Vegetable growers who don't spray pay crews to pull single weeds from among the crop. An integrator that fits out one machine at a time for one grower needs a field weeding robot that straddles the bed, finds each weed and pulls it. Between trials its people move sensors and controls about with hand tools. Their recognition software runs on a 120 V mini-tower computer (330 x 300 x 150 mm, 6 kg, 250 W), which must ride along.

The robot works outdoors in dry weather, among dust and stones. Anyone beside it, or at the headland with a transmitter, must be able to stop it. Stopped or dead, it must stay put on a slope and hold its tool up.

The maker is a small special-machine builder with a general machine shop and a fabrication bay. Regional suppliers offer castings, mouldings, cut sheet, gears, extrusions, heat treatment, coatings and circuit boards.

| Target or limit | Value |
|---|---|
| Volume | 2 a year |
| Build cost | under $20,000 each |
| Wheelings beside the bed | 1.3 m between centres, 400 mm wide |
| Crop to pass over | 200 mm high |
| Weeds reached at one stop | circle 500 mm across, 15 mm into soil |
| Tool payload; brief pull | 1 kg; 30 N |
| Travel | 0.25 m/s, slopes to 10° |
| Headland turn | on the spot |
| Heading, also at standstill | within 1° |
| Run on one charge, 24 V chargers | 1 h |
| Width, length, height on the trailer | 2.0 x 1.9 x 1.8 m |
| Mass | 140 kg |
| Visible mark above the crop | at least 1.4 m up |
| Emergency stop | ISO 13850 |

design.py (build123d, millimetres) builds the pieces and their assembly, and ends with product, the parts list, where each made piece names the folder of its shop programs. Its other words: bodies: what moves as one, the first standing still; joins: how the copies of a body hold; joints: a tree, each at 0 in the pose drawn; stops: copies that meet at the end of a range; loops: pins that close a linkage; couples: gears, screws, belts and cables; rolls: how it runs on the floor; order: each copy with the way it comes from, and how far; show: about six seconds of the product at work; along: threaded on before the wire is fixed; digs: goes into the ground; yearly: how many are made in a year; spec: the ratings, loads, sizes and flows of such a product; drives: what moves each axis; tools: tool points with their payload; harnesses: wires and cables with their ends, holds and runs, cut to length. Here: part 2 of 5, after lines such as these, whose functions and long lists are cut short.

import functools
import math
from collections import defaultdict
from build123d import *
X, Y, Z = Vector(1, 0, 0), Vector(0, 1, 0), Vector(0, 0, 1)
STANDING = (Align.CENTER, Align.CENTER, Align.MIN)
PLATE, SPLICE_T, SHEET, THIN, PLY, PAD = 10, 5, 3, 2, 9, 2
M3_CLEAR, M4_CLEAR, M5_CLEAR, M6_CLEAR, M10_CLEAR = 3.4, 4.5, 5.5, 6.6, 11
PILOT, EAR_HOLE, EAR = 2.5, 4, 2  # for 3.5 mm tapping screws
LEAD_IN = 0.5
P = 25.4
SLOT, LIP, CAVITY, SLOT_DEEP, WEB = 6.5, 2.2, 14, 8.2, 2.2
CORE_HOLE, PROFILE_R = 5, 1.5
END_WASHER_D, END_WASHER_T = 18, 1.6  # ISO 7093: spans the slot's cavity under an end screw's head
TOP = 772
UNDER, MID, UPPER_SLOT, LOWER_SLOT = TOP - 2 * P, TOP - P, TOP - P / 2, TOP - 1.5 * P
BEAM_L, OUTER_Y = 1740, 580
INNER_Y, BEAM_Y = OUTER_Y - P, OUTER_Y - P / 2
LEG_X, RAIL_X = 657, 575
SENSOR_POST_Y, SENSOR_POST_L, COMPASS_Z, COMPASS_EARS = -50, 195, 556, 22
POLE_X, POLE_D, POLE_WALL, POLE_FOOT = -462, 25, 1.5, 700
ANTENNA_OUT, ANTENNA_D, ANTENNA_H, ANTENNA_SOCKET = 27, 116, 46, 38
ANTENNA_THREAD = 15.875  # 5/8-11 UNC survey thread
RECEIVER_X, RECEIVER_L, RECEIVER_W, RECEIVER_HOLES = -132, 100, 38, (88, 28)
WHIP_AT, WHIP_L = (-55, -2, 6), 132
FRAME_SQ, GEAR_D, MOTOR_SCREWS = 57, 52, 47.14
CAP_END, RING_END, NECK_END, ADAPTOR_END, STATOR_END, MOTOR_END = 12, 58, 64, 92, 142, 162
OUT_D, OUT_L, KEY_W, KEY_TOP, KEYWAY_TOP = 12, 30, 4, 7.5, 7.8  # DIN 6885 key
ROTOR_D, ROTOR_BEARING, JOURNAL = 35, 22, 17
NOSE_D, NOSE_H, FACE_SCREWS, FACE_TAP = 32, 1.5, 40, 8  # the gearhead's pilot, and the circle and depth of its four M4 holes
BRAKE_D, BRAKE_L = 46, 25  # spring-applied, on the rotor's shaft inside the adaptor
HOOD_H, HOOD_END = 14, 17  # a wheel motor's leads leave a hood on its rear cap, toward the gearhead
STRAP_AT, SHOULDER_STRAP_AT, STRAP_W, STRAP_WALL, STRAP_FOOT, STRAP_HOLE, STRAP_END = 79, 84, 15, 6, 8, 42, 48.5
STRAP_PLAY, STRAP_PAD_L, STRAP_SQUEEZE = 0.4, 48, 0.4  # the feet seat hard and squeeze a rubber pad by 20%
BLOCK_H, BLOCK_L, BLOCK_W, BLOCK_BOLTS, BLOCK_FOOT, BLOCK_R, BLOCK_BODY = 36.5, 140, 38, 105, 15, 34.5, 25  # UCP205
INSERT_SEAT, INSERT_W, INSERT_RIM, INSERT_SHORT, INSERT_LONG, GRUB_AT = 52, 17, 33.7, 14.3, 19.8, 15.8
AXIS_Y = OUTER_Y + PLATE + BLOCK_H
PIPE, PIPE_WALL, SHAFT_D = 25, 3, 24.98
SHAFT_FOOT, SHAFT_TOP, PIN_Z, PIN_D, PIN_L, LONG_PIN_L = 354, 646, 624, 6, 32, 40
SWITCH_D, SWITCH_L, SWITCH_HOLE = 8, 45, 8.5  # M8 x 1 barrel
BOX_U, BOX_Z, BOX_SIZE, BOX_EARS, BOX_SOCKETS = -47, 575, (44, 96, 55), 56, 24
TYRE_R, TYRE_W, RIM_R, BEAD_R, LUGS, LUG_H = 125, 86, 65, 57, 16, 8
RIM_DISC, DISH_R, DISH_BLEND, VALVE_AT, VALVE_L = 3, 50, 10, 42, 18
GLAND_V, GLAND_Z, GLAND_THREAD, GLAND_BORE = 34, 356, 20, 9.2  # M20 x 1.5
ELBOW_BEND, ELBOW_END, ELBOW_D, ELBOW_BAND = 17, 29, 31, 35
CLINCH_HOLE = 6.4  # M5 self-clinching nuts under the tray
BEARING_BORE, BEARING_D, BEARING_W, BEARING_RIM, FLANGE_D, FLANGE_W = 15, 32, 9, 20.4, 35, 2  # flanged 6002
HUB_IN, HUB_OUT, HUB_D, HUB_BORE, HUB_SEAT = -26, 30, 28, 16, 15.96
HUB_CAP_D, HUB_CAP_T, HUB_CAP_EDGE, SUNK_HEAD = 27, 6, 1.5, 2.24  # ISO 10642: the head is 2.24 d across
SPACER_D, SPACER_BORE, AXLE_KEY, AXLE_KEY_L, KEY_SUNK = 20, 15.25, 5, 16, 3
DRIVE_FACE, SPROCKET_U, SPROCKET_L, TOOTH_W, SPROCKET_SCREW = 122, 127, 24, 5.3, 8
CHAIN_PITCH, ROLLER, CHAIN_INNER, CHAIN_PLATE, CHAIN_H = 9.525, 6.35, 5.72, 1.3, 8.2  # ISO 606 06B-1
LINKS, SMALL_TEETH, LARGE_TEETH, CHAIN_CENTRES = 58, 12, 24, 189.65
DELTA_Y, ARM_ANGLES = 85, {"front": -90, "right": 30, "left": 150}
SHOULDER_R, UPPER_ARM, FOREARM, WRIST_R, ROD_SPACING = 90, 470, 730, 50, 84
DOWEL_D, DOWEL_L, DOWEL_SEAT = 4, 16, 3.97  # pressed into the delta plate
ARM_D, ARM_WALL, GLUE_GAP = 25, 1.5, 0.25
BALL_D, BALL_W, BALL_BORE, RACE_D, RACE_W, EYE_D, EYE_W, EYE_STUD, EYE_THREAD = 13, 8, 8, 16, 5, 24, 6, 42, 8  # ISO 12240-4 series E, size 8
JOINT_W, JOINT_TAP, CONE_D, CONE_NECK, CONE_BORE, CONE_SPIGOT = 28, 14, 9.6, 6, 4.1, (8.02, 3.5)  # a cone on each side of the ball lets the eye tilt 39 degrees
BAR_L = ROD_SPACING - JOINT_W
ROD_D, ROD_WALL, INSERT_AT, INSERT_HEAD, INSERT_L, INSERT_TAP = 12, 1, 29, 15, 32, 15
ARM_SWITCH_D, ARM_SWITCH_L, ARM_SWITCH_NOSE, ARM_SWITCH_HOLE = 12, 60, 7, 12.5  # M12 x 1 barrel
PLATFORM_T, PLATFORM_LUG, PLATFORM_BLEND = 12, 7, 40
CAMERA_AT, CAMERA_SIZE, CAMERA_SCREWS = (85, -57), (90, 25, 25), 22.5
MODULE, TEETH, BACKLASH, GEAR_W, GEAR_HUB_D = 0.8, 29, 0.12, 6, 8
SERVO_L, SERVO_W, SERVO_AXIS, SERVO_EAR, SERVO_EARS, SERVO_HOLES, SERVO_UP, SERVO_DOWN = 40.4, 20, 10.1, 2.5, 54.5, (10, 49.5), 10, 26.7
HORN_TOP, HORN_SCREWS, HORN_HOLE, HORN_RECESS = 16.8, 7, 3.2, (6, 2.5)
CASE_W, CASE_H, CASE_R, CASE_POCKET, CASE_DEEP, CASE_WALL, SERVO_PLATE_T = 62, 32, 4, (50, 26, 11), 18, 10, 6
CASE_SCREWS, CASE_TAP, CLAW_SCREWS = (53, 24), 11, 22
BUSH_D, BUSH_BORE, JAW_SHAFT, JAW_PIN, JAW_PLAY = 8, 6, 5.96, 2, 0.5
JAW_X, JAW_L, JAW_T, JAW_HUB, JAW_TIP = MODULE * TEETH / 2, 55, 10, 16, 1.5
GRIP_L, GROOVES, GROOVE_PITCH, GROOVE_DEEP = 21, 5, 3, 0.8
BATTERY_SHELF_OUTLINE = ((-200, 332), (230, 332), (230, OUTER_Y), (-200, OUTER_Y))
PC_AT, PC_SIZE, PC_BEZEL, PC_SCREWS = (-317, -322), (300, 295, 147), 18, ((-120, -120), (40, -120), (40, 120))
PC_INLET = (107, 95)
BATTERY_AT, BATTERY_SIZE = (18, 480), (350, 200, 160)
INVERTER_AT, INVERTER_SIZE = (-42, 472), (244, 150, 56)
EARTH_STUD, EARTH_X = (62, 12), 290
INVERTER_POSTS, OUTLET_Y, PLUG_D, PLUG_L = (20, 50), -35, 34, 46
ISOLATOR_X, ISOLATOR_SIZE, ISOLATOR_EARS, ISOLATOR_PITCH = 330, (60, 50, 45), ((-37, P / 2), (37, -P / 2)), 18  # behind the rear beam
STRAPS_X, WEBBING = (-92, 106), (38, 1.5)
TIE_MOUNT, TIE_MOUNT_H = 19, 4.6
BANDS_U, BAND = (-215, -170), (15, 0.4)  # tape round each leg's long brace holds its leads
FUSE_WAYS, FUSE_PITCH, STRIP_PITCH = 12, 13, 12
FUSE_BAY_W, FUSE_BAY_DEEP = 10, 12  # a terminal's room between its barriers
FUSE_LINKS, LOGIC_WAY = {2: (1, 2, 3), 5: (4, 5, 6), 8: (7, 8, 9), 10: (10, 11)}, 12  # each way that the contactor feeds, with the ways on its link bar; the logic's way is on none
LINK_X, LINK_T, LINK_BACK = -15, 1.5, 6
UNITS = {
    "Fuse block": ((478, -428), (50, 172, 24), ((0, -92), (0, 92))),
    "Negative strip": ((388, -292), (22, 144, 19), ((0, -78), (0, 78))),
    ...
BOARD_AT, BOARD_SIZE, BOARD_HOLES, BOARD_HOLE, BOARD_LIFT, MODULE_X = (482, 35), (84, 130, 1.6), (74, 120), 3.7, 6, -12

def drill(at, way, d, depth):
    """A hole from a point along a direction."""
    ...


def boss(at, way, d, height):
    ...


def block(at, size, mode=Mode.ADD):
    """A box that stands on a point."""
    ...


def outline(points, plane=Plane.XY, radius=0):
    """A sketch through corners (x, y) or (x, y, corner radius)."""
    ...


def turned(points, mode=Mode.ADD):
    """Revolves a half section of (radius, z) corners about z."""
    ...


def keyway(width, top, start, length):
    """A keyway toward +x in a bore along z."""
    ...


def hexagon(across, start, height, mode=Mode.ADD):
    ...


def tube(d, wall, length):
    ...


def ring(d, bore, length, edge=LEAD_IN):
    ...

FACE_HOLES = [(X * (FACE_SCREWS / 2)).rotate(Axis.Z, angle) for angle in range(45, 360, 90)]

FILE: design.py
def make_forearm():
    return tube(ROD_D, ROD_WALL, FOREARM - 2 * (INSERT_AT + INSERT_HEAD))


INSERT_D = ROD_D - 2 * ROD_WALL - GLUE_GAP


def make_rod_insert():
    with BuildPart() as part:
        Cylinder(ROD_D / 2, INSERT_HEAD, align=STANDING)
        Cylinder(INSERT_D / 2, INSERT_L, align=STANDING)
        chamfer(part.edges().group_by(Axis.Z)[-1], LEAD_IN)
        drill((0, 0, 0), Z, 6.8, INSERT_L)
        drill((0, 0, 0), Z, EYE_THREAD, INSERT_TAP)
    return part.part


CONE_L = (JOINT_W - BALL_W) / 2
CONE_SIDE = [(CONE_NECK / 2, CONE_L), (CONE_NECK / 2, 1.7), (CONE_D / 2, 0.2), (CONE_D / 2, 0)]


def make_rod_end_cone():
    """Its shoulder lies on the ball's flat at z = 0, within the ball's round; its spigot is pressed into the ball's bore."""
    spigot, deep = CONE_SPIGOT
    with BuildPart() as part:
        turned([(CONE_BORE / 2, CONE_L), *CONE_SIDE, (spigot / 2, 0), (spigot / 2, LEAD_IN - deep), (spigot / 2 - LEAD_IN, -deep), (CONE_BORE / 2, -deep)])
    return part.part


CASE_BACK, CASE_L = SERVO_EAR + SERVO_PLATE_T, CASE_DEEP + CASE_WALL
JAW_PLANE = CASE_BACK + CASE_L + JAW_PLAY + JAW_T / 2  # from the backs of the servo's ears; the jaws meet under the platform's middle
GEAR_L, GEAR_HUB_L = JAW_PLANE + JAW_T / 2 - HORN_TOP, CASE_BACK + CASE_DEEP - JAW_PLAY - HORN_TOP
CLAW_HOLES = [Vector(JAW_T / 2 + JAW_PLAY + CASE_WALL / 2, s * CLAW_SCREWS) for s in (-1, 1)]


def make_tool_platform():
    lug = [(WRIST_R + PLATFORM_LUG, -BAR_L / 2, 1), (WRIST_R + PLATFORM_LUG, BAR_L / 2, 1), (BAR_L / 2 * math.tan(math.radians(30)), BAR_L / 2, PLATFORM_BLEND)]
    corners = [(*tuple(Vector(r, t).rotate(Axis.Z, angle))[:2], radius) for angle in ARM_ANGLES.values() for r, t, radius in lug]
    with BuildPart() as part:
        extrude(outline(corners), amount=PLATFORM_T / 2, both=True)
        for angle in ARM_ANGLES.values():
            for s in (-1, 1):
                drill(Vector(WRIST_R, s * BAR_L / 2).rotate(Axis.Z, angle), (Y * -s).rotate(Axis.Z, angle), 4, JOINT_TAP)
        for hole in CLAW_HOLES:
            drill(hole.rotate(Axis.Z, ARM_ANGLES["left"]) - Z * (PLATFORM_T / 2), Z, M5_CLEAR, PLATFORM_T)
    return part.part


def make_claw_case():
    """Its open back lies on z = 0 and the shafts on y = 0; y points up."""
    with BuildPart() as part:
        with BuildSketch():
            RectangleRounded(CASE_W, CASE_H, CASE_R)
        extrude(amount=CASE_L)
        with BuildSketch():
            RectangleRounded(*CASE_POCKET)
        extrude(amount=CASE_DEEP, mode=Mode.SUBTRACT)
        for s in (-1, 1):
            drill((s * JAW_X, 0, 0), Z, BUSH_D, CASE_L)
            drill((s * CLAW_SCREWS, CASE_H / 2, CASE_L - CASE_WALL / 2), -Y, 5, CASE_TAP)
        chamfer([wire.edge() for wire in part.faces().sort_by(Axis.Z)[-1].inner_wires()], LEAD_IN)
        with GridLocations(*CASE_SCREWS, 2, 2):
            Cylinder(3 / 2, CASE_TAP, align=STANDING, mode=Mode.SUBTRACT)
    return part.part


SERVO_SCREWS = [(SERVO_AXIS - JAW_X + i * SERVO_HOLES[1] / 2, j * SERVO_HOLES[0] / 2) for i in (-1, 1) for j in (-1, 1)]


def make_servo_plate():
    """Shuts the claw's case; the servo fills its window."""
    with BuildPart() as part:
        with BuildSketch():
            RectangleRounded(CASE_W, CASE_H, CASE_R)
            with Locations((SERVO_AXIS - JAW_X, 0)):
                RectangleRounded(SERVO_L + 0.5, SERVO_W + 0.5, 1, mode=Mode.SUBTRACT)
            with Locations(*SERVO_SCREWS):
                Circle(4 / 2, mode=Mode.SUBTRACT)
            with GridLocations(*CASE_SCREWS, 2, 2):
                Circle(M3_CLEAR / 2, mode=Mode.SUBTRACT)
        extrude(amount=SERVO_PLATE_T)
    return part.part


def gear_tooth():
    """One involute tooth along +x, 20 degrees."""
    pitch, pressure = JAW_X, math.radians(20)
    base, tip, root = pitch * math.cos(pressure), pitch + MODULE, pitch - 1.25 * MODULE

    def flank(r, side):
        roll = math.acos(min(base / r, 1))
        angle = (math.pi * MODULE - BACKLASH) / (4 * pitch) + math.tan(pressure) - pressure - (math.tan(roll) - roll)
        return (r * math.cos(angle), side * r * math.sin(angle))

    with BuildSketch() as tooth:
        with BuildLine():
            for side in (-1, 1):
                ThreePointArc(flank(base, side), flank(pitch, side), flank(tip, side))
            Line(flank(tip, -1), flank(tip, 1))
            Polyline(flank(base, 1), flank(root - 1, 1), flank(root - 1, -1), flank(base, -1))
        make_face()
    return tooth.sketch


def make_claw_gear():
    """Gear and jaw shaft in one. Its teeth are odd in number, so two that stand alike mesh."""
    tooth = gear_tooth()
    with BuildPart() as part:
        with BuildSketch():
            Circle(JAW_X - 1.25 * MODULE)
            with PolarLocations(0, TEETH):
                add(tooth)
            with GridLocations(0, 2 * HORN_SCREWS, 1, 2):
                Circle(HORN_HOLE / 2, mode=Mode.SUBTRACT)
        extrude(amount=GEAR_W)
        Cylinder(GEAR_HUB_D / 2, GEAR_HUB_L, align=STANDING)
        Cylinder(JAW_SHAFT / 2, GEAR_L, align=STANDING)
        chamfer(part.edges().group_by(Axis.Z)[-1], LEAD_IN)
        drill((0, 0, 0), Z, *HORN_RECESS)
        drill((-JAW_SHAFT, 0, GEAR_L - JAW_T / 2), X, JAW_PIN, 2 * JAW_SHAFT)
    return part.part


def make_claw_jaw():
    """Drawn shut: its grooved face lies on the other jaw's, toward +x, right down to the point. Turned over, it serves the other side."""
    hub, heel = JAW_HUB / 2, GRIP_L - JAW_L
    finger = outline([(-hub, hub, 6), (-hub, -5, 12), (0, heel, 30), (JAW_X - JAW_TIP, -JAW_L), (JAW_X, -JAW_L), (JAW_X, heel), (hub, heel + 5, 4), (hub, hub, 6)])
    groove = outline([(0, -GROOVE_DEEP), (0, GROOVE_DEEP), (-GROOVE_DEEP, 0)])
    with BuildPart() as part:
        with BuildSketch():
            add(finger)
            Circle(BUSH_BORE / 2, mode=Mode.SUBTRACT)
            with Locations(*[(JAW_X, heel - GROOVE_PITCH * (k + 1)) for k in range(GROOVES)]):
                add(groove, mode=Mode.SUBTRACT)
        extrude(amount=JAW_T / 2, both=True)
        drill((-hub, 0, 0), X, JAW_PIN, JAW_HUB)
    return part.part


# ---------------------------------------------------------------- bought: gearmotor (output face on z = 0, shaft toward +z)

def stack_section(z):
    """The stepper's square, relieved at the corners for its screws."""
    with BuildSketch(Plane.XY.offset(z)) as sketch:
        Rectangle(FRAME_SQ, FRAME_SQ)
        with GridLocations(FRAME_SQ, FRAME_SQ, 2, 2):
            RectangleRounded(19, 19, 4.5, mode=Mode.SUBTRACT)
    return sketch.sketch


@functools.cache
def make_motor_output_cap():
    with BuildPart() as part:
        bore, nose = JOURNAL / 2 + 0.03, NOSE_D / 2 - 0.01
        turned([(bore, NOSE_H), (nose, NOSE_H), (nose, 0), (GEAR_D / 2 - 1, 0), (GEAR_D / 2, -1), (GEAR_D / 2, -CAP_END), (bore, -CAP_END)])
        for hole in FACE_HOLES:
            drill(hole, -Z, 4, FACE_TAP)
    return part.part


@functools.cache
def make_motor_ring_gear():
    with BuildPart() as part:
        turned([(21, -CAP_END), (GEAR_D / 2, -CAP_END), (GEAR_D / 2, -RING_END), (21, -RING_END)])  # teeth left off
    return part.part


@functools.cache
def make_motor_output():
    """Keyed shaft with the planet carriers; the planets are plain rollers"""
    with BuildPart() as part:
        shaft = OUT_D / 2 - 0.01
        turned([(0, OUT_L), (shaft - LEAD_IN, OUT_L), (shaft, OUT_L - LEAD_IN), (shaft, 2.5), (10, 2.5), (10, 1.55), (JOURNAL / 2, 1.55), (JOURNAL / 2, -CAP_END - 0.05),
                (19, -CAP_END - 0.05), (19, -CAP_END - 6), (0, -CAP_END - 6)])
        with Locations((0, 0, -RING_END + 4)):
            with PolarLocations(13, 3):
                Cylinder(7.6, RING_END - CAP_END - 10, align=STANDING)
        turned([(5, -38), (19, -38), (19, -33), (5, -33)])
        block((KEY_TOP / 2, 0, 5), (KEY_TOP, KEY_W - 0.02, OUT_L - 7))
    return part.part


@functools.cache
def make_motor_adaptor():
    with BuildPart() as part:
        with BuildSketch(Plane.XY.offset(-ADAPTOR_END)):
            RectangleRounded(FRAME_SQ, FRAME_SQ, 4)
        extrude(amount=ADAPTOR_END - NECK_END)
        boss((0, 0, -NECK_END), Z, GEAR_D, NECK_END - RING_END)
        drill((0, 0, -ADAPTOR_END), Z, 16, ADAPTOR_END)
        drill((0, 0, -ADAPTOR_END), Z, ROTOR_BEARING + 0.06, 8.05)
    return part.part


@functools.cache
def make_motor_brake_adaptor():
    with BuildPart() as part:
        add(make_motor_adaptor())
        drill((0, 0, -RING_END), -Z, BRAKE_D, BRAKE_L)
    return part.part


@functools.cache
def make_motor_brake():
    """Coil, springs, armature and disc as one ring"""
    with BuildPart() as part:
        turned([(5, -RING_END), (BRAKE_D / 2, -RING_END), (BRAKE_D / 2, -RING_END - BRAKE_L), (5, -RING_END - BRAKE_L)])
    return part.part


def winding_room(mode):
    """Eight slots between the poles, and the end turns."""
    for z in (-ADAPTOR_END - 7, -STATOR_END):
        turned([(19, z), (25, z), (25, z + 7), (19, z + 7)], mode)
    with Locations((0, 0, -STATOR_END)):
        with PolarLocations(21.8, 8, 22.5):
            Box(4.6, 9, STATOR_END - ADAPTOR_END, align=STANDING, mode=mode)


@functools.cache
def make_motor_stator():
    with BuildPart() as part:
        extrude(stack_section(-STATOR_END), amount=STATOR_END - ADAPTOR_END)
        with BuildSketch(Plane.XY.offset(-ADAPTOR_END)):
            RectangleRounded(FRAME_SQ, FRAME_SQ, 4)
        extrude(amount=-5)
        with Locations((0, 0, -ADAPTOR_END - 9)):
            with GridLocations(MOTOR_SCREWS, MOTOR_SCREWS, 2, 2):
                Cylinder(3.5, 4, align=STANDING)
        drill((0, 0, -STATOR_END), Z, ROTOR_D + 0.5, STATOR_END)
        winding_room(Mode.SUBTRACT)
    return part.part


@functools.cache
def make_motor_winding():
    with BuildPart() as part:
        winding_room(Mode.ADD)
    return part.part


@functools.cache
def make_motor_rotor():
    """Sun pinion, shaft, two ball bearings, and two cups round a magnet."""
    cup, race, front, back = ROTOR_D / 2, ROTOR_BEARING / 2, -ADAPTOR_END, -STATOR_END
    middle = (front + back) / 2
    with BuildPart() as part:
        turned([(0, -CAP_END - 7), (4.5, -CAP_END - 7), (4.5, front + 8), (race, front + 8), (race, front + 1), (5, front + 1), (5, front - 8), (cup, front - 8), (cup, middle + 1),
                (14, middle + 1), (14, middle - 1), (cup, middle - 1), (cup, back + 8), (5, back + 8), (5, back - 1), (race, back - 1), (race, back - 8), (0, back - 8)])
    return part.part


def rear_cap():
    with BuildPart() as part:
        extrude(stack_section(-MOTOR_END), amount=MOTOR_END - STATOR_END)
        chamfer(part.edges().group_by(Axis.Z)[0] + part.edges().group_by(Axis.Z)[-1], 0.6)
        drill((0, 0, -STATOR_END), -Z, ROTOR_BEARING + 0.06, 8.05)
        drill((0, 0, -STATOR_END), -Z, 12, 12)  # room of the encoder
    return part.part


@functools.cache
def make_motor_controller():
    return rear_cap()


def make_motor_encoder():
    with BuildPart() as part:
        add(rear_cap())
        block((FRAME_SQ / 2, 0, 3 - MOTOR_END), (2 * HOOD_H, 16, HOOD_END - 3))
    return part.part


TERMINAL_H = 8
TERMINAL = (0, -19, -MOTOR_END - TERMINAL_H)


@functools.cache
def make_motor_terminal():
    with BuildPart() as part:
        block(TERMINAL, (38, 14, TERMINAL_H))
        block(TERMINAL, (35.6, 11.4, 6), Mode.SUBTRACT)
    return part.part


# ---------------------------------------------------------------- bought: bearings, wheel and chain

def make_pillow_block_housing():
    """The shaft lies along z; the foot lies toward -x."""
    with BuildPart() as part:
        with BuildSketch(Plane.YZ.offset(-BLOCK_H)):
            RectangleRounded(BLOCK_L, BLOCK_W, 4)
        extrude(amount=BLOCK_FOOT + 3)
        fillet(part.edges().group_by(Axis.X)[-1], 2)
        with Locations((BLOCK_FOOT - BLOCK_H + 3, 0, 0)):
            Box(6, BLOCK_L, BLOCK_W - 9, mode=Mode.SUBTRACT)  # leaves a rib along each edge
        turned([(0, -BLOCK_BODY / 2), (BLOCK_R, -BLOCK_BODY / 2, 3), (BLOCK_R, BLOCK_BODY / 2, 3), (0, BLOCK_BODY / 2)])
        extrude(outline([(-BLOCK_H + 5, -42), (0, -BLOCK_R + 1), (0, BLOCK_R - 1), (-BLOCK_H + 5, 42)]), amount=9, both=True)
        Sphere(INSERT_SEAT / 2, mode=Mode.SUBTRACT)
        with BuildSketch(Plane.YZ.offset(-BLOCK_H)):
            with GridLocations(BLOCK_BOLTS, 0, 2, 1):
                SlotOverall(18, 13)
        extrude(amount=BLOCK_FOOT, mode=Mode.SUBTRACT)
        drill(NIPPLE_WAY * BLOCK_R, -NIPPLE_WAY, 6, 5)
    return part.part


NIPPLE_WAY = X.rotate(Axis.Z, 45)


def make_grease_nipple():
    with BuildPart() as part:
        turned([(0, -5), (3, -5), (3, 3), (2, 6), (3.2, 8), (2, 10.5), (0, 10.5)])
        hexagon(8, 0, 3)
    return part.part


def make_pillow_block_outer_ring():
    with BuildPart() as part:
        Sphere(INSERT_SEAT / 2)
        Cylinder(INSERT_SEAT, INSERT_W, mode=Mode.INTERSECT)
        Cylinder(INSERT_RIM / 2 + 0.05, INSERT_W, mode=Mode.SUBTRACT)
        with Locations((0, 0, -INSERT_W / 2), (0, 0, INSERT_W / 2)):
            Cylinder(22.3, 2.4, mode=Mode.SUBTRACT)  # the seals lie a little deep
    return part.part


def make_pillow_block_inner_ring():
    with BuildPart() as part:
        turned([(PIPE / 2, 0.6 - INSERT_SHORT), (PIPE / 2 + 0.6, -INSERT_SHORT), (INSERT_RIM / 2, -INSERT_SHORT), (INSERT_RIM / 2, INSERT_LONG), (PIPE / 2, INSERT_LONG)])
        drill((0, 0, GRUB_AT), X, 6, INSERT_RIM)
    return part.part


def make_axle_bearing_outer_ring():
    with BuildPart() as part:
        inside = BEARING_RIM / 2 + 0.05
        turned([(inside, 0), (FLANGE_D / 2, 0), (FLANGE_D / 2, FLANGE_W), (BEARING_D / 2, FLANGE_W), (BEARING_D / 2, BEARING_W), (inside, BEARING_W)])
        for z in (0, BEARING_W - 0.3):
            drill((0, 0, z), Z, BEARING_D - 4, 0.3)
    return part.part


def make_axle_bearing_inner_ring():
    return ring(BEARING_RIM, BEARING_BORE, BEARING_W, 0.4)


def make_jaw_bush():
    return ring(BUSH_D, BUSH_BORE, CASE_WALL, 0.2)


def make_pipe_elbow():
    """Its sockets open toward +x and +z."""
    with BuildPart() as part:
        with BuildSketch(Plane.XY.offset(ELBOW_BEND)):
            Circle(ELBOW_D / 2)
            Circle(PIPE / 2 - PIPE_WALL, mode=Mode.SUBTRACT)
        revolve(axis=Axis((ELBOW_BEND, 0, ELBOW_BEND), -Y), revolution_arc=90)
        for way in (X, Z):
            boss(way * ELBOW_BEND, way, ELBOW_BAND, ELBOW_END - ELBOW_BEND)
            drill(way * ELBOW_BEND, way, PIPE + 0.3, ELBOW_END - ELBOW_BEND)
    return part.part


def carcass(inset, foot):
    """Half section of the tyre, so far inside its skin."""
    wide, bead, crown = TYRE_W / 2 - 2 - inset, TYRE_W / 2 - 9 - inset, TYRE_R - LUG_H - inset
    side = [(foot, bead), (RIM_R + 1, bead), (RIM_R + 12, wide, 14), (crown, wide, 27 - inset)]
    return side + [(p[0], -p[1], *p[2:]) for p in side[::-1]]


def lug(section, dimple, arc):
    with BuildPart() as part:
        revolve(outline(section, Plane.XZ), axis=Axis.Z, revolution_arc=arc)
        revolve(outline(dimple, Plane.XZ.rotated((0, 0, arc / 3))), axis=Axis.Z, revolution_arc=arc / 3, mode=Mode.SUBTRACT)
    return part.part


def make_tyre():
    root, half = TYRE_R - LUG_H - 2, TYRE_W / 2
    middle = [(root, -4), (TYRE_R, -2), (TYRE_R, 19), (root, 21)], [(TYRE_R - 2, 2), (TYRE_R + 1, 2), (TYRE_R + 1, 15), (TYRE_R - 2, 15)]
    shoulder = [(root - 2, 24), (TYRE_R - 2, 27), (TYRE_R - 10, half), (root - 17, half), (root - 19, half - 5)], [(TYRE_R - 6, 30), (TYRE_R, 30), (TYRE_R, 39), (TYRE_R - 10, 39)]
    with BuildPart() as part:
        turned(carcass(0, BEAD_R))
        for sections, side, step in ((middle, 1, 0), (middle, -1, 1), (shoulder, 1, 1), (shoulder, -1, 0)):
            tread = lug(*[[(r, side * z) for r, z in section] for section in sections], 7.5)
            with PolarLocations(0, LUGS, step * 180 / LUGS):
                add(tread)
        turned(carcass(5, BEAD_R), Mode.SUBTRACT)
    return part.part


def make_wheel_rim():
    bead, disc = TYRE_W / 2 - 9, RIM_DISC / 2
    dish = [(BEAD_R, bead), (RIM_R, bead), (RIM_R, bead + 4, 1.5), (BEAD_R - 2, bead + 4, 5), (DISH_R, disc, DISH_BLEND), (HUB_D / 2, disc, 3)]
    hub = [(HUB_D / 2, HUB_OUT), (HUB_BORE / 2 + LEAD_IN, HUB_OUT), (HUB_BORE / 2, HUB_OUT - LEAD_IN), (HUB_BORE / 2, HUB_IN), (HUB_D / 2, HUB_IN)]
    with BuildPart() as part:
        turned(dish + hub + [(p[0], -p[1], *p[2:]) for p in dish[::-1]])
        keyway(AXLE_KEY, HUB_BORE / 2 + 2.3, HUB_IN, HUB_OUT - HUB_IN)
        boss((VALVE_AT, 0, 0), (-1, 0, -3), 7, VALVE_L)
    return part.part


def pitch_radius(teeth):
    return CHAIN_PITCH / 2 / math.sin(math.pi / teeth)


def sprocket(teeth, hub, bore, key, key_top):
    """The hub's end lies on z = 0; a tooth gap and the keyway point to +x."""
    pitch, seat, low = pitch_radius(teeth), ROLLER / 2 + 0.1, SPROCKET_L - TOOTH_W
    flanks = outline([(pitch - 1.5, -seat + 0.4), (pitch + 3, -seat - 2), (pitch + 3, seat + 2), (pitch - 1.5, seat - 0.4)])
    with BuildPart() as part:
        turned([(bore / 2, 0), (hub / 2, 0), (hub / 2, low), (pitch - 2, low), (pitch + 2, low + 1.2), (pitch + 2, SPROCKET_L - 1.2), (pitch - 2, SPROCKET_L), (bore / 2, SPROCKET_L)])
        with BuildSketch(Plane.XY.offset(low)):
            with PolarLocations(pitch, teeth):
                Circle(seat)
            with PolarLocations(0, teeth):
                add(flanks)
        extrude(amount=TOOTH_W, mode=Mode.SUBTRACT)
        keyway(key, key_top, 0, SPROCKET_L)
    return part.part


def make_motor_sprocket():
    with BuildPart() as part:
        add(sprocket(SMALL_TEETH, 25, OUT_D, KEY_W, KEYWAY_TOP))
        drill((0, 0, SPROCKET_SCREW), X, 3, 13)
    return part.part


def make_axle_sprocket():
    return sprocket(LARGE_TEETH, 40, BEARING_BORE, AXLE_KEY, BEARING_BORE / 2 + 2.3)


def chain_pins():
    """The pins, clockwise from the top of the axle sprocket (at the origin) round the motor sprocket (on +x)."""
    large, small, far = pitch_radius(LARGE_TEETH), pitch_radius(SMALL_TEETH), X * CHAIN_CENTRES
    slope = math.degrees(math.asin((large - small) / CHAIN_CENTRES))
    run, wrap = CHAIN_CENTRES * math.cos(math.radians(slope)) / CHAIN_PITCH, SMALL_TEETH * (0.5 - slope / 180)
    pins = []
    for s in range(LINKS):
        if s < run:
            pins.append(Vector(s * CHAIN_PITCH, large).rotate(Axis.Z, -slope))
        elif s < run + wrap:
            pins.append(far + (Y * small).rotate(Axis.Z, -slope - (s - run) * 360 / SMALL_TEETH))
        elif s < 2 * run + wrap:
            pins.append(far + Vector((run + wrap - s) * CHAIN_PITCH, -small).rotate(Axis.Z, slope))
        else:
            pins.append((Y * -large).rotate(Axis.Z, slope - (s - 2 * run - wrap) * 360 / LARGE_TEETH))
    return pins


def make_chain():
    pins = chain_pins()
    links = [Location((a + b) / 2, math.degrees(math.atan2((b - a).Y, (b - a).X))) for a, b in zip(pins, pins[1:] + pins[:1])]
    with BuildPart() as part:
        with Locations(*pins):
            Cylinder(ROLLER / 2, CHAIN_INNER)
        for row in (0, 1):
            for z in (CHAIN_INNER / 2 + row * CHAIN_PLATE, -CHAIN_INNER / 2 - (row + 1) * CHAIN_PLATE):
                with BuildSketch(Plane.XY.offset(z)):
                    with Locations(*links[row::2]):
                        SlotCenterToCenter(CHAIN_PITCH, CHAIN_H - row)
                extrude(amount=CHAIN_PLATE)
    return part.part


def make_rod_end_eye():
    """The bore lies along z, the stud along +x."""
    with BuildPart() as part:
        Cylinder(EYE_D / 2, EYE_W, rotation=(0, 0, 180))
        chamfer(part.edges().filter_by(GeomType.CIRCLE), 0.8)
        boss((EYE_D / 2 - 2, 0, 0), X, 5.6, 3)
        boss((EYE_D / 2 + 0.5, 0, 0), X, EYE_THREAD, EYE_STUD - EYE_D / 2 - 0.5)
        for way in (-Z, Z):
            drill(way * (RACE_W / 2), way, RACE_D, EYE_W)
        Sphere(BALL_D / 2 + 0.04, mode=Mode.SUBTRACT)
    return part.part


def make_rod_end_ball():
    with BuildPart() as part:
        Sphere(BALL_D / 2)
        Cylinder(BALL_D, BALL_W, mode=Mode.INTERSECT)
        Cylinder(BALL_BORE / 2, BALL_W, mode=Mode.SUBTRACT)
    return part.part

# ---------------------------------------------------------------- bought: electrics

def make_wheel_controller():
    """Its back lies on z = 0; the sockets face -x."""
    with BuildPart() as part:
        Box(*BOX_SIZE, align=STANDING)
        fillet(part.edges().group_by(Axis.Z)[-1].filter_by(Axis.Y), 2)
        with BuildSketch():
            RectangleRounded(24, 2 * BOX_EARS + 14, 4)
            with GridLocations(0, 2 * BOX_EARS, 1, 2):
                Circle(M5_CLEAR / 2, mode=Mode.SUBTRACT)
        extrude(amount=EAR)
        with Locations((0, 0, 20)):
            with GridLocations(7, BOX_SIZE[1], 4, 2):
                Box(3, 3, 14, mode=Mode.SUBTRACT)  # vents
        for y in (-BOX_SOCKETS, BOX_SOCKETS):
            block((-BOX_SIZE[0] / 2, y, 19), (4, 44, 18))
            block((-BOX_SIZE[0] / 2, y, 20.2), (12, 41.2, 15.6), Mode.SUBTRACT)
    return part.part


def make_cable_gland():
    with BuildPart() as part:
        turned([(0, -9), (GLAND_THREAD / 2, -9), (GLAND_THREAD / 2, 18), (GLAND_BORE / 2 + 1, 21), (0, 21)])
        for z, height in ((0, 4), (7, 9)):
            hexagon(24, z, height)
        Hole(GLAND_BORE / 2)
    return part.part


def make_home_switch():
    with BuildPart() as part:
        turned([(0, 0), (SWITCH_D / 2, 0), (SWITCH_D / 2, SWITCH_L - 8), (3, SWITCH_L - 8), (2.5, SWITCH_L), (0, SWITCH_L)])
    return part.part


def make_elbow_switch():
    barrel, neck = ARM_SWITCH_D / 2, ARM_SWITCH_L - 2
    with BuildPart() as part:
        turned([(0, 0), (barrel - 0.8, 0), (barrel - 0.8, ARM_SWITCH_NOSE), (barrel, ARM_SWITCH_NOSE), (barrel, neck), (barrel - 1, neck), (barrel - 2, ARM_SWITCH_L), (0, ARM_SWITCH_L)])
    return part.part


def make_servo_case():
    """Ears on z = 0, the output on the z axis, the long end toward +y."""
    with BuildPart() as part:
        block((0, SERVO_AXIS, -SERVO_DOWN), (SERVO_W, SERVO_L, SERVO_DOWN + SERVO_UP))
        fillet(part.edges().filter_by(Axis.Z), 1)
        with BuildSketch():
            with Locations((0, SERVO_AXIS)):
                RectangleRounded(SERVO_W - 2, SERVO_EARS, 1.5)
                with GridLocations(*SERVO_HOLES, 2, 2):
                    Circle(2.2, mode=Mode.SUBTRACT)
        extrude(amount=SERVO_EAR)
        boss((0, 0, SERVO_UP), Z, 13, 1.6)
        drill((0, 0, 4), Z, 6, 8)
    return part.part


def make_servo_horn():
    with BuildPart() as part:
        turned([(0, 4.05), (2.95, 4.05), (2.95, 11.7), (4.5, 11.7), (4.5, HORN_TOP - 3), (10, HORN_TOP - 3), (10, HORN_TOP), (2.8, HORN_TOP), (2.8, HORN_TOP + THIN), (0, HORN_TOP + THIN)])
        for y in (-HORN_SCREWS, HORN_SCREWS):
            drill((0, y, HORN_TOP), -Z, 3, 3)
    return part.part


def make_antenna():
    rim = ANTENNA_D / 2
    with BuildPart() as part:
        with BuildSketch(Plane.XZ):
            with BuildLine():
                Polyline((0, ANTENNA_H), (0, 0), (17, 0), (35, 22), (rim - 2, 24), (rim, 26), (rim, 29), (rim - 3, 32))
                TangentArc((0, ANTENNA_H), (rim - 3, 32), tangent=(1, 0))
            make_face()
        revolve(axis=Axis.Z)
        drill((0, 0, 0), Z, ANTENNA_THREAD, 20)
        boss((ANTENNA_SOCKET, 0, 12), Z, 10, 14)
    return part.part


def make_receiver_board():
    with BuildPart() as part:
        Box(RECEIVER_L, RECEIVER_W, 1.6, align=STANDING)
        with GridLocations(*RECEIVER_HOLES, 2, 2):
            Hole(EAR_HOLE / 2)
        with Locations((22, 6, 1.6)):
            with GridLocations(11, 11, 3, 2):
                Box(7, 7, 1.5, align=STANDING)
    return part.part


RECEIVER_SOCKETS = (-26, -6, 22)


def make_receiver_shield():
    """Screening can with the two antenna sockets, the USB socket and the socket of the whip."""
    x, y, z = WHIP_AT
    with BuildPart() as part:
        block((-20, 0, 1.6), (30, 22, 4))
        block((-3, -12, 1.6), (62, 6, 4))
        for socket in RECEIVER_SOCKETS:
            block((socket, 5 - RECEIVER_W / 2, 1.6), (10, 10, 9))
        block((x + 9, y - 4, 1.6), (26, 8, 8))
        boss(WHIP_AT, Y, 6.35, 6)  # SMA, 1/4-36
    return part.part


def make_whip_aerial():
    with BuildPart() as part:
        turned([(0, 7), (6.35 / 2, 7), (6.35 / 2, 0), (4.5, 0), (4.5, 30), (3.8, 32), (2.8, WHIP_L, 2), (0, WHIP_L)])
    return part.part


def make_camera():
    """Its back lies on z = 0, the lenses look toward +z."""
    length, width, depth = CAMERA_SIZE
    with BuildPart() as part:
        with BuildSketch():
            RectangleRounded(length, width, 10)
        extrude(amount=depth)
        for x, d in ((-30, 10), (-14, 7), (8, 8), (32, 7)):
            drill((x, 0, depth), -Z, d, 1.5)
        for x in (-CAMERA_SCREWS, CAMERA_SCREWS):
            drill((x, 0, 0), Z, 3, 8)
    return part.part


def make_compass():
    with BuildPart() as part:
        Box(32, 28, 14, align=STANDING)
        fillet(part.edges().filter_by(Axis.Z), 2)
        Box(2 * COMPASS_EARS + 12, 16, SHEET, align=STANDING)
        with GridLocations(2 * COMPASS_EARS, 0, 2, 1):
            Hole(M5_CLEAR / 2)
    return part.part


def make_stop_button_body():
    with BuildPart() as part:
        turned([(0, -20), (9.5, -20), (10, -17), (9.5, -17), (9.5, -13), (11, -13), (11, 0), (14.75, 0), (14.75, 11), (9, 11), (9, 4), (10, 4), (10, 2), (0, 2)])
    return part.part


def make_stop_button_head():
    with BuildPart() as part:
        turned([(0, 2), (10, 2), (10, 4), (9, 4), (9, 24), (15, 26), (15, 36, 5), (0, 37)])
    return part.part


def make_stop_button_nut():
    return ring(29, 22, 6)


def make_stop_button_contacts():
    with BuildPart() as part:
        block((0, 0, -22), (29, 34, 8))
        block((0, 0, -44), (20, 38, 22))
        drill((0, 0, -20), Z, 20, 3)
        drill((0, 0, -20), Z, 19.2, 6)  # latches behind the body's barb
    return part.part


def unit(name):
    """The case of a unit on the deck, with its screw ears."""
    _, size, ears = UNITS[name]
    with BuildPart() as part:
        Box(*size, align=STANDING)
        fillet(part.edges().filter_by(Axis.Z), 1.5)
        with Locations(*ears):
            Box(13, 13, EAR, align=STANDING)
            Hole(EAR_HOLE / 2)
    return part.part


def fuse_y(*ways):
    """The middle of one way, or of several, along the fuse block."""
    return (sum(ways) / len(ways) - (FUSE_WAYS + 1) / 2) * FUSE_PITCH


def make_fuse_block():
    width, _, height = UNITS["Fuse block"][1]
    with BuildPart() as part:
        add(unit("Fuse block"))
        with Locations((0, 0, height - FUSE_BAY_DEEP)):
            with GridLocations(width - 13, FUSE_PITCH, 2, FUSE_WAYS):
                Box(13, FUSE_BAY_W, FUSE_BAY_DEEP, align=STANDING, mode=Mode.SUBTRACT)  # terminals between barriers
        for ways in FUSE_LINKS.values():  # a barrier is notched only where a link bar crosses it
            block((LINK_X, fuse_y(*ways), height - LINK_BACK), (LINK_T, (len(ways) - 1) * FUSE_PITCH, LINK_BACK), Mode.SUBTRACT)
        with Locations((0, 0, height - 6)):
            with GridLocations(0, FUSE_PITCH, 1, FUSE_WAYS):
                Box(16, 4, 6, align=STANDING, mode=Mode.SUBTRACT)
    return part.part


def make_link_bar(count):
    """An insulated copper comb that joins the inputs of so many neighbouring ways."""
    with BuildPart() as part:
        with GridLocations(0, FUSE_PITCH, 1, count):
            Box(LINK_T, FUSE_BAY_W, FUSE_BAY_DEEP, align=STANDING)
        block((0, 0, FUSE_BAY_DEEP - LINK_BACK), (LINK_T, (count - 1) * FUSE_PITCH, LINK_BACK))
    return part.part


def make_blade_fuse():
    with BuildPart() as part:
        block((0, 0, -6), (16, 4, 13))
        block((0, 0, 7), (19, 5, 2))
    return part.part


def make_negative_strip():
    width, _, height = UNITS["Negative strip"][1]
    with BuildPart() as part:
        add(unit("Negative strip"))
        with Locations((0, 0, height)):
            with GridLocations(0, STRIP_PITCH, 1, FUSE_WAYS - 1):
                Box(width, 2, 12, mode=Mode.SUBTRACT)
            with GridLocations(10, STRIP_PITCH, 2, FUSE_WAYS):
                Hole(2.2, 4)
    return part.part


def make_converter():
    _, length, height = UNITS["Converter"][1]
    with BuildPart() as part:
        add(unit("Converter"))
        with Locations((0, 0, height)):
            with GridLocations(5, 0, 9, 1):
                Box(3, length, 22, mode=Mode.SUBTRACT)
    return part.part


def make_main_breaker():
    width, length, height = UNITS["Main breaker"][1]
    with BuildPart() as part:
        add(unit("Main breaker"))
        for s in (-1, 1):
            block((0, s * length / 2, height - 14), (width, 30, 14), Mode.SUBTRACT)
            drill((0, s * (length / 2 - 8), height - 20), Z, 7, 6)
    return part.part


def make_breaker_toggle():
    with BuildPart() as part:
        extrude(outline([(-9, 0), (9, 0), (9, 11), (5, 12), (0, 5)], Plane.YZ), amount=6, both=True)
    return part.part


def make_battery_switch():
    """Its back lies on z = 0; the three terminals open toward +y."""
    _, height, depth = ISOLATOR_SIZE
    with BuildPart() as part:
        Box(*ISOLATOR_SIZE, align=STANDING)
        fillet(part.edges().filter_by(Axis.Z), 1.5)
        with Locations(*ISOLATOR_EARS):
            Box(15, 15, SHEET, align=STANDING)
            Hole(M5_CLEAR / 2)
        for k in (-1, 0, 1):
            drill((k * ISOLATOR_PITCH, height / 2 - 8, depth), -Z, 7, 6)
    return part.part


CONTACTOR_STUDS = ((-4, -15), (-4, 12))  # line and load


def make_contactor():
    with BuildPart() as part:
        add(unit("Contactor"))
        for x, y in CONTACTOR_STUDS:
            boss((x, y, UNITS["Contactor"][1][2]), Z, 5, 10)
    return part.part


def make_radio_stop_receiver():
    return unit("Radio stop receiver")


def make_bleed_resistor():
    length, _, height = UNITS["Bleed resistor"][1]
    with BuildPart() as part:
        add(unit("Bleed resistor"))
        with Locations((0, 0, height)):
            with GridLocations(0, 3.5, 1, 3):
                Box(length, 1.5, 4, mode=Mode.SUBTRACT)
    return part.part


def make_board_spacer():
    return tube(7, 1.7, BOARD_LIFT)


BATTERY_STUDS = ((150, -50), (150, 50))


def make_battery():
    length, width, height = BATTERY_SIZE
    with BuildPart() as part:
        Box(*BATTERY_SIZE, align=STANDING)
        fillet(part.edges().filter_by(Axis.Z), 5)
        with BuildSketch(Plane.XY.offset(height - 20)):  # seam of the lid
            Rectangle(length, width)
            RectangleRounded(length - 2, width - 2, 4, mode=Mode.SUBTRACT)
        extrude(amount=1.5, mode=Mode.SUBTRACT)
        for x, y in BATTERY_STUDS:
            boss((x, y, height), Z, 18, 6)
            boss((x, y, height), Z, 6, 18)
    return part.part


def inverter_section(x):
    with BuildSketch(Plane.YZ.offset(x)) as sketch:
        RectangleRounded(*INVERTER_SIZE[1:], 10, align=(Align.CENTER, Align.MIN))
    return sketch.sketch


def make_inverter_case():
    length, width, height = INVERTER_SIZE
    with BuildPart() as part:
        extrude(inverter_section(-length / 2), amount=length)
        with Locations(*[(0, s * width / 2, height / 2 + 7 * k) for s in (-1, 1) for k in range(-2, 3)]):
            Box(length, 4, 3, mode=Mode.SUBTRACT)  # cooling ribs
        block((length / 2, OUTLET_Y, height / 2 - 12), (36, 24, 24), Mode.SUBTRACT)  # behind the outlet
    return part.part


OUTLET = Plane((INVERTER_SIZE[0] / 2 + 5, OUTLET_Y, INVERTER_SIZE[2] / 2), x_dir=Y, z_dir=X)


def plug_pins(plane):
    """NEMA 5-15: two blades and the earth pin."""
    with BuildSketch(plane) as sketch:
        with Locations((-6.35, 4), (6.35, 4)):
            Rectangle(1.5, 6.35)
        with Locations((0, -7.9)):
            Circle(2.4)
    return sketch.sketch


def make_mains_plug():
    with BuildPart() as part:
        turned([(0, 0), (PLUG_D / 2, 0, 2), (PLUG_D / 2, PLUG_L - 16, 6), (9, PLUG_L - 8), (9, PLUG_L), (0, PLUG_L)])
        extrude(plug_pins(Plane.XY), amount=-16)
    return part.part


def make_inverter_panel():
    length, _, height = INVERTER_SIZE
    with BuildPart() as part:
        extrude(inverter_section(length / 2), amount=3)
        block(OUTLET.origin - (1, 0, 18), (2, 44, 36))
        extrude(plug_pins(OUTLET), amount=-5, mode=Mode.SUBTRACT)
        for y in INVERTER_POSTS:
            boss((length / 2, y, height / 2), X, 14, 6)
        boss((length / 2, *EARTH_STUD), X, 10, 6)
        boss((length / 2, *EARTH_STUD), X, 5, 16)
    return part.part


def make_computer_case():
    """A small tower on its side, without its side cover; its back faces -x and its feet -y."""
    length, width, height = PC_SIZE
    with BuildPart() as part:
        Box(*PC_SIZE, align=STANDING)
        fillet(part.edges().filter_by(Axis.X), 2)
        block((0, 0, 1), (length - 2, width - 2, height - 3), Mode.SUBTRACT)
        block((0, 0, height - 2), (length - 26, width - 26, 2), Mode.SUBTRACT)
        for x, y in PC_SCREWS:
            drill((x, y, 0), Z, EAR_HOLE, 1)
        for x, z in ((62, 18), (62, 72), (62, 126), (80, 48), (80, 102), (126, 48), (126, 102)):
            drill((x, -width / 2, z), Y, 5, 1)
        with Locations(Plane((-length / 2, 12, 95), z_dir=X)):
            with PolarLocations(26, 8):
                Box(22, 9, 4, mode=Mode.SUBTRACT)  # fan grille
        with Locations(*[(-length / 2, -60 - 20 * k, 72) for k in range(4)]):
            Box(4, 11, 90, mode=Mode.SUBTRACT)  # card slots
        block((-length / 2, 0, 10), (4, 92, 30), Mode.SUBTRACT)  # socket panel
        block((-length / 2, PC_INLET[0], PC_INLET[1] - 12), (4, 32, 24), Mode.SUBTRACT)  # mains inlet
    return part.part


def make_computer_bezel():
    length, width, height = PC_SIZE
    front = length / 2 + PC_BEZEL
    with BuildPart() as part:
        extrude(outline([(length / 2, 0), (front, 0, 12), (front, height, 12), (length / 2, height)], Plane.XZ), amount=width / 2, both=True)
        block((front, 0, 0), (3, 18, height), Mode.SUBTRACT)  # strip with the button and ports
        drill((front, 0, 48), -X, 13, 4)
        for z in (78, 100):
            block((front, 0, z), (16, 6, 13), Mode.SUBTRACT)
    return part.part


def make_computer_foot():
    with BuildPart() as part:
        turned([(6, 0), (12, 0), (11, 5), (6, 5)])
    return part.part


def make_computer_drive_cage():
    length, width, height = PC_SIZE
    with BuildPart() as part:
        block((length / 2 - 43, 0, 1), (84, width - 4, height - 9))
        block((length / 2 - 44, 0, 2), (84, width - 6, height - 11), Mode.SUBTRACT)
        with Locations((length / 2 - 50, 0, height - 9)):
            with GridLocations(30, 32, 2, 8):
                Box(14, 7, 4, mode=Mode.SUBTRACT)
        block((-42, 58, height - 18), (length - 86, 16, 10))  # cross bar
    return part.part


def make_computer_mainboard():
    with BuildPart() as part:
        block((-52, -28, 7), (190, 160, 1.6))
        with Locations((-52, -28, 1)):
            with GridLocations(170, 140, 2, 2):
                Cylinder(3, 6, align=STANDING)
        for x in (10, 20):
            block((x, -4, 8), (4, 108, 32))  # memory
        block((-135, 0, 8), (28, 96, 34))  # rear sockets
    return part.part


def make_computer_cooler():
    with BuildPart() as part:
        Cylinder(18, 62, align=STANDING)
        with PolarLocations(30, 20):
            Box(28, 2, 40, align=STANDING)
        turned([(42, 39), (45, 39), (45, 64), (42, 64)])
        with Locations((0, 0, 53)):
            with PolarLocations(28, 7):
                Box(24, 18, 1.5, rotation=(35, 0, 0))
    return part.part


def make_computer_graphics_card():
    with BuildPart() as part:
        Box(180, 36, 108, align=STANDING)
        chamfer(part.edges().group_by(Axis.Z)[-1], 4)
        for x in (-44, 44):
            drill((x, -18, 54), Y, 80, 10)
            boss((x, -17, 54), Y, 28, 10)
    return part.part


def make_computer_power_supply():
    with BuildPart() as part:
        Box(130, 78, 126, align=STANDING)
        drill((0, -39, 63), Y, 90, 2)
    return part.part


def webbing(over):
    """A strap round the battery, its shelf and the rear beam; over: further corners on top."""
    front, top = BATTERY_AT[1] - BATTERY_SIZE[1] / 2, TOP + PLY + BATTERY_SIZE[2]
    edge = BATTERY_SHELF_OUTLINE[0][1]
    inside = outline([(edge, TOP + PLY), (edge, TOP), (INNER_Y, UNDER), (OUTER_Y, UNDER), (OUTER_Y, top), *[(y, top + z, 10) for y, z in over], (front, top)])
    with BuildPart() as part:
        with BuildSketch(Plane.YZ):
            add(inside)
            offset(amount=WEBBING[1])
            add(inside, mode=Mode.SUBTRACT)
        extrude(amount=WEBBING[0] / 2, both=True)
    return part.part


def make_battery_strap():
    return webbing([])


def make_inverter_strap():
    _, width, height = INVERTER_SIZE
    back, front = INVERTER_AT[1] + width / 2, INVERTER_AT[1] - width / 2
    return webbing([(back - 4.6, height), (front + 2.9, height)])


def make_tie_mount():
    """The bundle lies along x."""
    with BuildPart() as part:
        Box(TIE_MOUNT, TIE_MOUNT, 1.2, align=STANDING)
        Box(10, 7, TIE_MOUNT_H, align=STANDING)
        block((0, 0, 1.2), (6, 7, 2.2), Mode.SUBTRACT)
    return part.part


def make_tie_block():
    """Slot and bundle lie along x; a quarter turn has brought its hammer foot under the slot's lips."""
    neck = SLOT - 0.3
    with BuildPart() as part:
        boss((0, 0, -LIP), -Z, 11, 2)
        Box(neck, P, P, mode=Mode.INTERSECT)
        boss((0, 0, 0), -Z, neck - 0.2, LIP)
        Box(14, 12, TIE_MOUNT_H, align=STANDING)
        block((0, 0, 1.2), (6, 12, 2.2), Mode.SUBTRACT)
    return part.part


def make_brace_band():
    width, thickness = BAND
    with BuildPart() as part:
        with BuildSketch():
            RectangleRounded(P + 2 * thickness, P + 2 * thickness, PROFILE_R + thickness)
            RectangleRounded(P, P, PROFILE_R, mode=Mode.SUBTRACT)
        extrude(amount=width / 2, both=True)
    return part.part


def make_pole_plug():
    """The ribs are drawn as bent back by the tube."""
    bore = POLE_D / 2 - POLE_WALL
    ribs = [corner for z in (-11.3, -8.5, -5.7, -2.9) for corner in ((bore - 1.2, z), (bore, z), (bore, z + 0.9), (bore - 1.2, z + 0.9))]
    with BuildPart() as part:
        turned([(0, 0), (bore - 2.8, 0), (bore - 2.8, -13), (bore - 1.2, -13), *ribs, (bore - 1.2, 0), (POLE_D / 2, 0), (POLE_D / 2, 4, 1.6), (0, 4)])
    return part.part


# ---------------------------------------------------------------- bought: fasteners

def shank(d, length):
    return [(d / 2, 0), (d / 2, 0.12 * d - length), (0.38 * d, -length), (0, -length)]


def make_button_screw(d, length):
    head, height, key = {5: (9.5, 2.75, 3), 6: (10.5, 3.3, 4)}[d]
    with BuildPart() as part:
        turned([(0, height), (0.26 * head, height), (0.45 * head, 0.45 * height), (head / 2, 0.15 * height), (head / 2, 0), *shank(d, length)])
        hexagon(key, 0.4 * height, height, Mode.SUBTRACT)
    return part.part


def make_cap_screw(d, length):
    head, key = {3: (5.5, 2.5), 4: (7, 3), 5: (8.5, 4), 6: (10, 5)}[d]
    with BuildPart() as part:
        turned([(0, d), (0.45 * head, d), (head / 2, 0.9 * d), (head / 2, 0), *shank(d, length)])
        hexagon(key, 0.45 * d, d, Mode.SUBTRACT)
    return part.part


def make_countersunk_screw(d, length):
    head = SUNK_HEAD * d / 2
    with BuildPart() as part:
        turned([(0, 0), (head, 0), (d / 2, d / 2 - head), *shank(d, length)[1:]])
        hexagon(2 * d / 3, -0.44 * d, d, Mode.SUBTRACT)
    return part.part


def make_set_screw(d, length):
    with BuildPart() as part:
        turned([(0, 0), *shank(d, length)])
        hexagon(d / 2, -0.39 * length, length, Mode.SUBTRACT)
    return part.part


def make_hex_bolt(d, length, across, height):
    with BuildPart() as part:
        turned([(0, 0), *shank(d, length)])
        hexagon(across, 0, height)
    return part.part


def make_flange_bolt():
    """DIN 6921 M10 x 40: its flange spans the pillow block's slot."""
    with BuildPart() as part:
        turned([(0, 3.1), (7.2, 3.1), (11.15, 1.5), (11.15, 0), *shank(10, 40)])
        hexagon(15, 0, 9.2)
    return part.part


def make_tapping_screw(length):
    with BuildPart() as part:
        turned([(0, 2.9), (2.25, 2.9), (3.3, 1.7), (3.3, 0), (1.75, 0), (1.75, 2.8 - length), (0.35, -length), (0, -length)])
        for size in ((3.6, 0.8, 2), (0.8, 3.6, 2)):
            block((0, 0, 1.3), size, Mode.SUBTRACT)
    return part.part


def make_nut(d, across, height, collar=0):
    with BuildPart() as part:
        hexagon(across, 0, height)
        if collar:
            turned([(0, height), (0.47 * across, height), (0.4 * across, height + collar), (0, height + collar)])
        Hole(d / 2)
    return part.part


def make_clinch_nut():
    with BuildPart() as part:
        turned([(2.5, -0.9), (CLINCH_HOLE / 2, -0.9), (CLINCH_HOLE / 2, 0), (4.35, 0), (4.35, 2), (2.5, 2)])
    return part.part


def make_washer(bore, d, thickness):
    return tube(d, (d - bore) / 2, thickness)


def make_slot_nut(holes=1):
    """Its shoulders bear under the slot's lips at z = 0; the slot runs along x."""
    side = [(2.95, 0.9), (2.95, 0), (5.3, 0), (5.3, -3), (4.3, -4)]
    with BuildPart() as part:
        extrude(outline(side + [(-y, z) for y, z in side[::-1]], Plane.YZ), amount=7 + (holes - 1) * P / 2, both=True)
        with GridLocations(P, 0, holes, 1):
            Hole(2.5)
    return part.part


def make_parallel_key():
    with BuildPart() as part:
        with BuildSketch():
            SlotOverall(AXLE_KEY_L, AXLE_KEY - 0.02)
        extrude(amount=AXLE_KEY)
    return part.part


def make_dowel_pin():
    with BuildPart() as part:
        Cylinder(DOWEL_D / 2, DOWEL_L, align=STANDING)
        chamfer(part.edges().filter_by(GeomType.CIRCLE), LEAD_IN)
    return part.part


def make_spring_pin(length, d=PIN_D):
    with BuildPart() as part:
        add(ring(d, 0.6 * d, length, d / 15))
        block((d / 2, 0, 0), (d, d / 7.5, length), Mode.SUBTRACT)
    return part.part


# ---------------------------------------------------------------- where each copy stands, in the order of assembly

PLACES, BODIES, SLOT_NUTS = defaultdict(list), defaultdict(list), {}
ORDER, JOINS, JOINTS, STOPS, LOOPS, COUPLES, DRIVES = [], [], [], [], [], [], []
GROUPS, MEMBER = [], {}


def xyz(vector):
    return [round(c, 4) for c in vector]


class Bench:
    """A frame to place copies in, which may be mirrored, with the body that they go on and the steps that they go in."""

    def __init__(self, origin=Vector(), u=X, v=Y, body="frame", steps=ORDER):
        self.origin, self.u, self.v, self.body, self.steps = origin, u, v, body, steps

    def on(self, body):
        return Bench(self.origin, self.u, self.v, body, self.steps)

    def aside(self, body=None):
        return Bench(self.origin, self.u, self.v, body or self.body, [])

    def way(self, direction):
        u, v, z = Vector(direction)
        return self.u * u + self.v * v + Z * z

    def point(self, at):
        return self.origin + self.way(at)

    def place(self, piece, at, z=Z, x=None):
        x = x or (X if abs(Vector(z).normalized().Z) > 0.99 else Z.cross(Vector(z)))
        PLACES[piece].append(Plane(self.point(at), x_dir=self.way(x), z_dir=self.way(z)).location)
        BODIES[self.body].append(name := f"{piece}-{len(PLACES[piece])}")
        return name

    def put(self, names, way, travel):
        self.steps.append({"put": names, "from": xyz(self.way(way).normalized()), "travel": travel} if self.steps else {"put": names})

    def fit(self, piece, at, z=Z, x=None, way=None, travel=40):
        self.put([name := self.place(piece, at, z, x)], way or z, travel)
        return name

    def several(self, piece, points, z, travel=30, x=None):
        self.put(names := [self.place(piece, at, z, x) for at in points], z, travel)
        return names

    def bring(self, name, other, way, travel):
        GROUPS.append({"group": name, "steps": other.steps})
        self.put(["@" + name], way, travel)

    def profile(self, piece, start, along, up, way, travel=60):
        """A length of profile; its T-nuts are slid in before it goes on."""
        name = self.place(piece, start, up, along)
        SLOT_NUTS[name] = {"put": [], "from": xyz(self.way(along).normalized()), "travel": BEAM_L}
        GROUPS.append({"group": name, "steps": [{"put": [name]}, SLOT_NUTS[name]]})
        self.put(["@" + name], way, travel)
        return name

    def slot_nut(self, profile, piece, at, out):
        """A T-nut or nut bar, with its middle under a point on the profile's face."""
        nuts = SLOT_NUTS[profile]
        nuts["put"].append(Bench().place(piece, self.point(Vector(at) - out * LIP), self.way(out), Vector(nuts["from"])))

    def slot_screws(self, profile, points, out, grip, screw="Button screw M5x10, nylon patch", shared=None):
        """Screws through what is grip thick, each into its T-nut or all into a shared one; points lie on the profile's face."""
        out, points = Vector(out).normalized(), [Vector(at) for at in points]
        for at in [(points[0] + points[-1]) / 2] if shared else points:
            self.slot_nut(profile, shared or "Slot nut", at, out)
        self.several(screw, [at + out * grip for at in points], out, grip + 50)

    def end_screws(self, points, out):
        """Screws across one profile into the tapped end of another."""
        out = Vector(out).normalized()
        self.several("Large washer M6", points, out, 10)
        self.several("Button screw M6x40", [Vector(at) + out * END_WASHER_T for at in points], out, 45)

    def hinge(self, name, on, moves, at, axis, **more):
        JOINTS.append({"name": name, "type": "hinge", "on": on, "moves": moves, "at": xyz(self.point(at)), "axis": xyz(axis), **more})


def gearmotor(bench, kind, joint, body, ratio, face, shaft, up, key, way, travel):
    """A gearmotor whose output turns with that joint and body; gives its stator, rotor and output."""
    own = {"Steering": ("controller", "terminal"), "Wheel": ("encoder", "brake"), "Shoulder": ("controller", "terminal", "brake")}[kind]
    case = [bench.place(f"{kind} motor {part}", face, shaft, up) for part in ("stator", "winding", "adaptor", "ring gear", "output cap", *own)]
    rotor = bench.on(joint + " rotor").place(f"{kind} motor rotor", face, shaft, up)
    output = bench.on(body).place(f"{kind} motor output", face, shaft, key)
    bench.put([*case, rotor, output], way, travel)
    axis = next(j["axis"] for j in JOINTS if j["name"] == joint)
    bench.hinge(joint + " rotor", bench.body, joint + " rotor", Vector(face) - shaft * ADAPTOR_END, axis)
    COUPLES.append({"follows": joint + " rotor", "drive": joint, "ratio": ratio, "between": [rotor, output], "unit": True})
    return case[0], rotor, output


def strap(bench, at, up, along, screw, piece="Motor strap"):
    """Clamps a gearmotor's adaptor, which lies on a point."""
    at, lined = Vector(at), bench.aside()
    name = lined.fit(piece, at, up, along)
    JOINS.append([lined.fit("Strap pad", at + up * (FRAME_SQ - STRAP_SQUEEZE), up, along, -up, 70), name, "glue"])  # contact adhesive
    bench.bring(name, lined, up, 70)
    bench.several(screw, [at + up.cross(along) * (s * STRAP_HOLE) + up * STRAP_FOOT for s in (-1, 1)], up)


def home_switch(bench, face, out, bracket, thickness, piece="Home switch", nut="Switch nut"):
    """An inductive switch, held by two nuts in a bracket whose near face lies so far behind its own."""
    face, travel = Vector(face), round(bracket) + 15
    switch = bench.aside()
    name = switch.fit(piece, face, out)
    switch.fit(nut, face + out * (bracket + thickness), out, way=-out, travel=travel)
    bench.bring(name, switch, out, travel)
    bench.fit(nut, face + out * bracket, -out, travel=travel)


SIDES = {"right": Bench(), "left": Bench(u=-X)}
LEGS = {f"{end} {side}": Bench(Vector(sx * LEG_X, sy * AXIS_Y), X * sx, Y * -sy) for end, sy in (("front", -1), ("rear", 1)) for side, sx in (("right", 1), ("left", -1))}
ARMS = {name: Bench(Y * DELTA_Y, X.rotate(Axis.Z, angle), Y.rotate(Axis.Z, angle)) for name, angle in ARM_ANGLES.items()}
SLOTS = (LOWER_SLOT, UPPER_SLOT)
SPLICED = (SPLICE_T, "Button screw M5x12, thread lock")
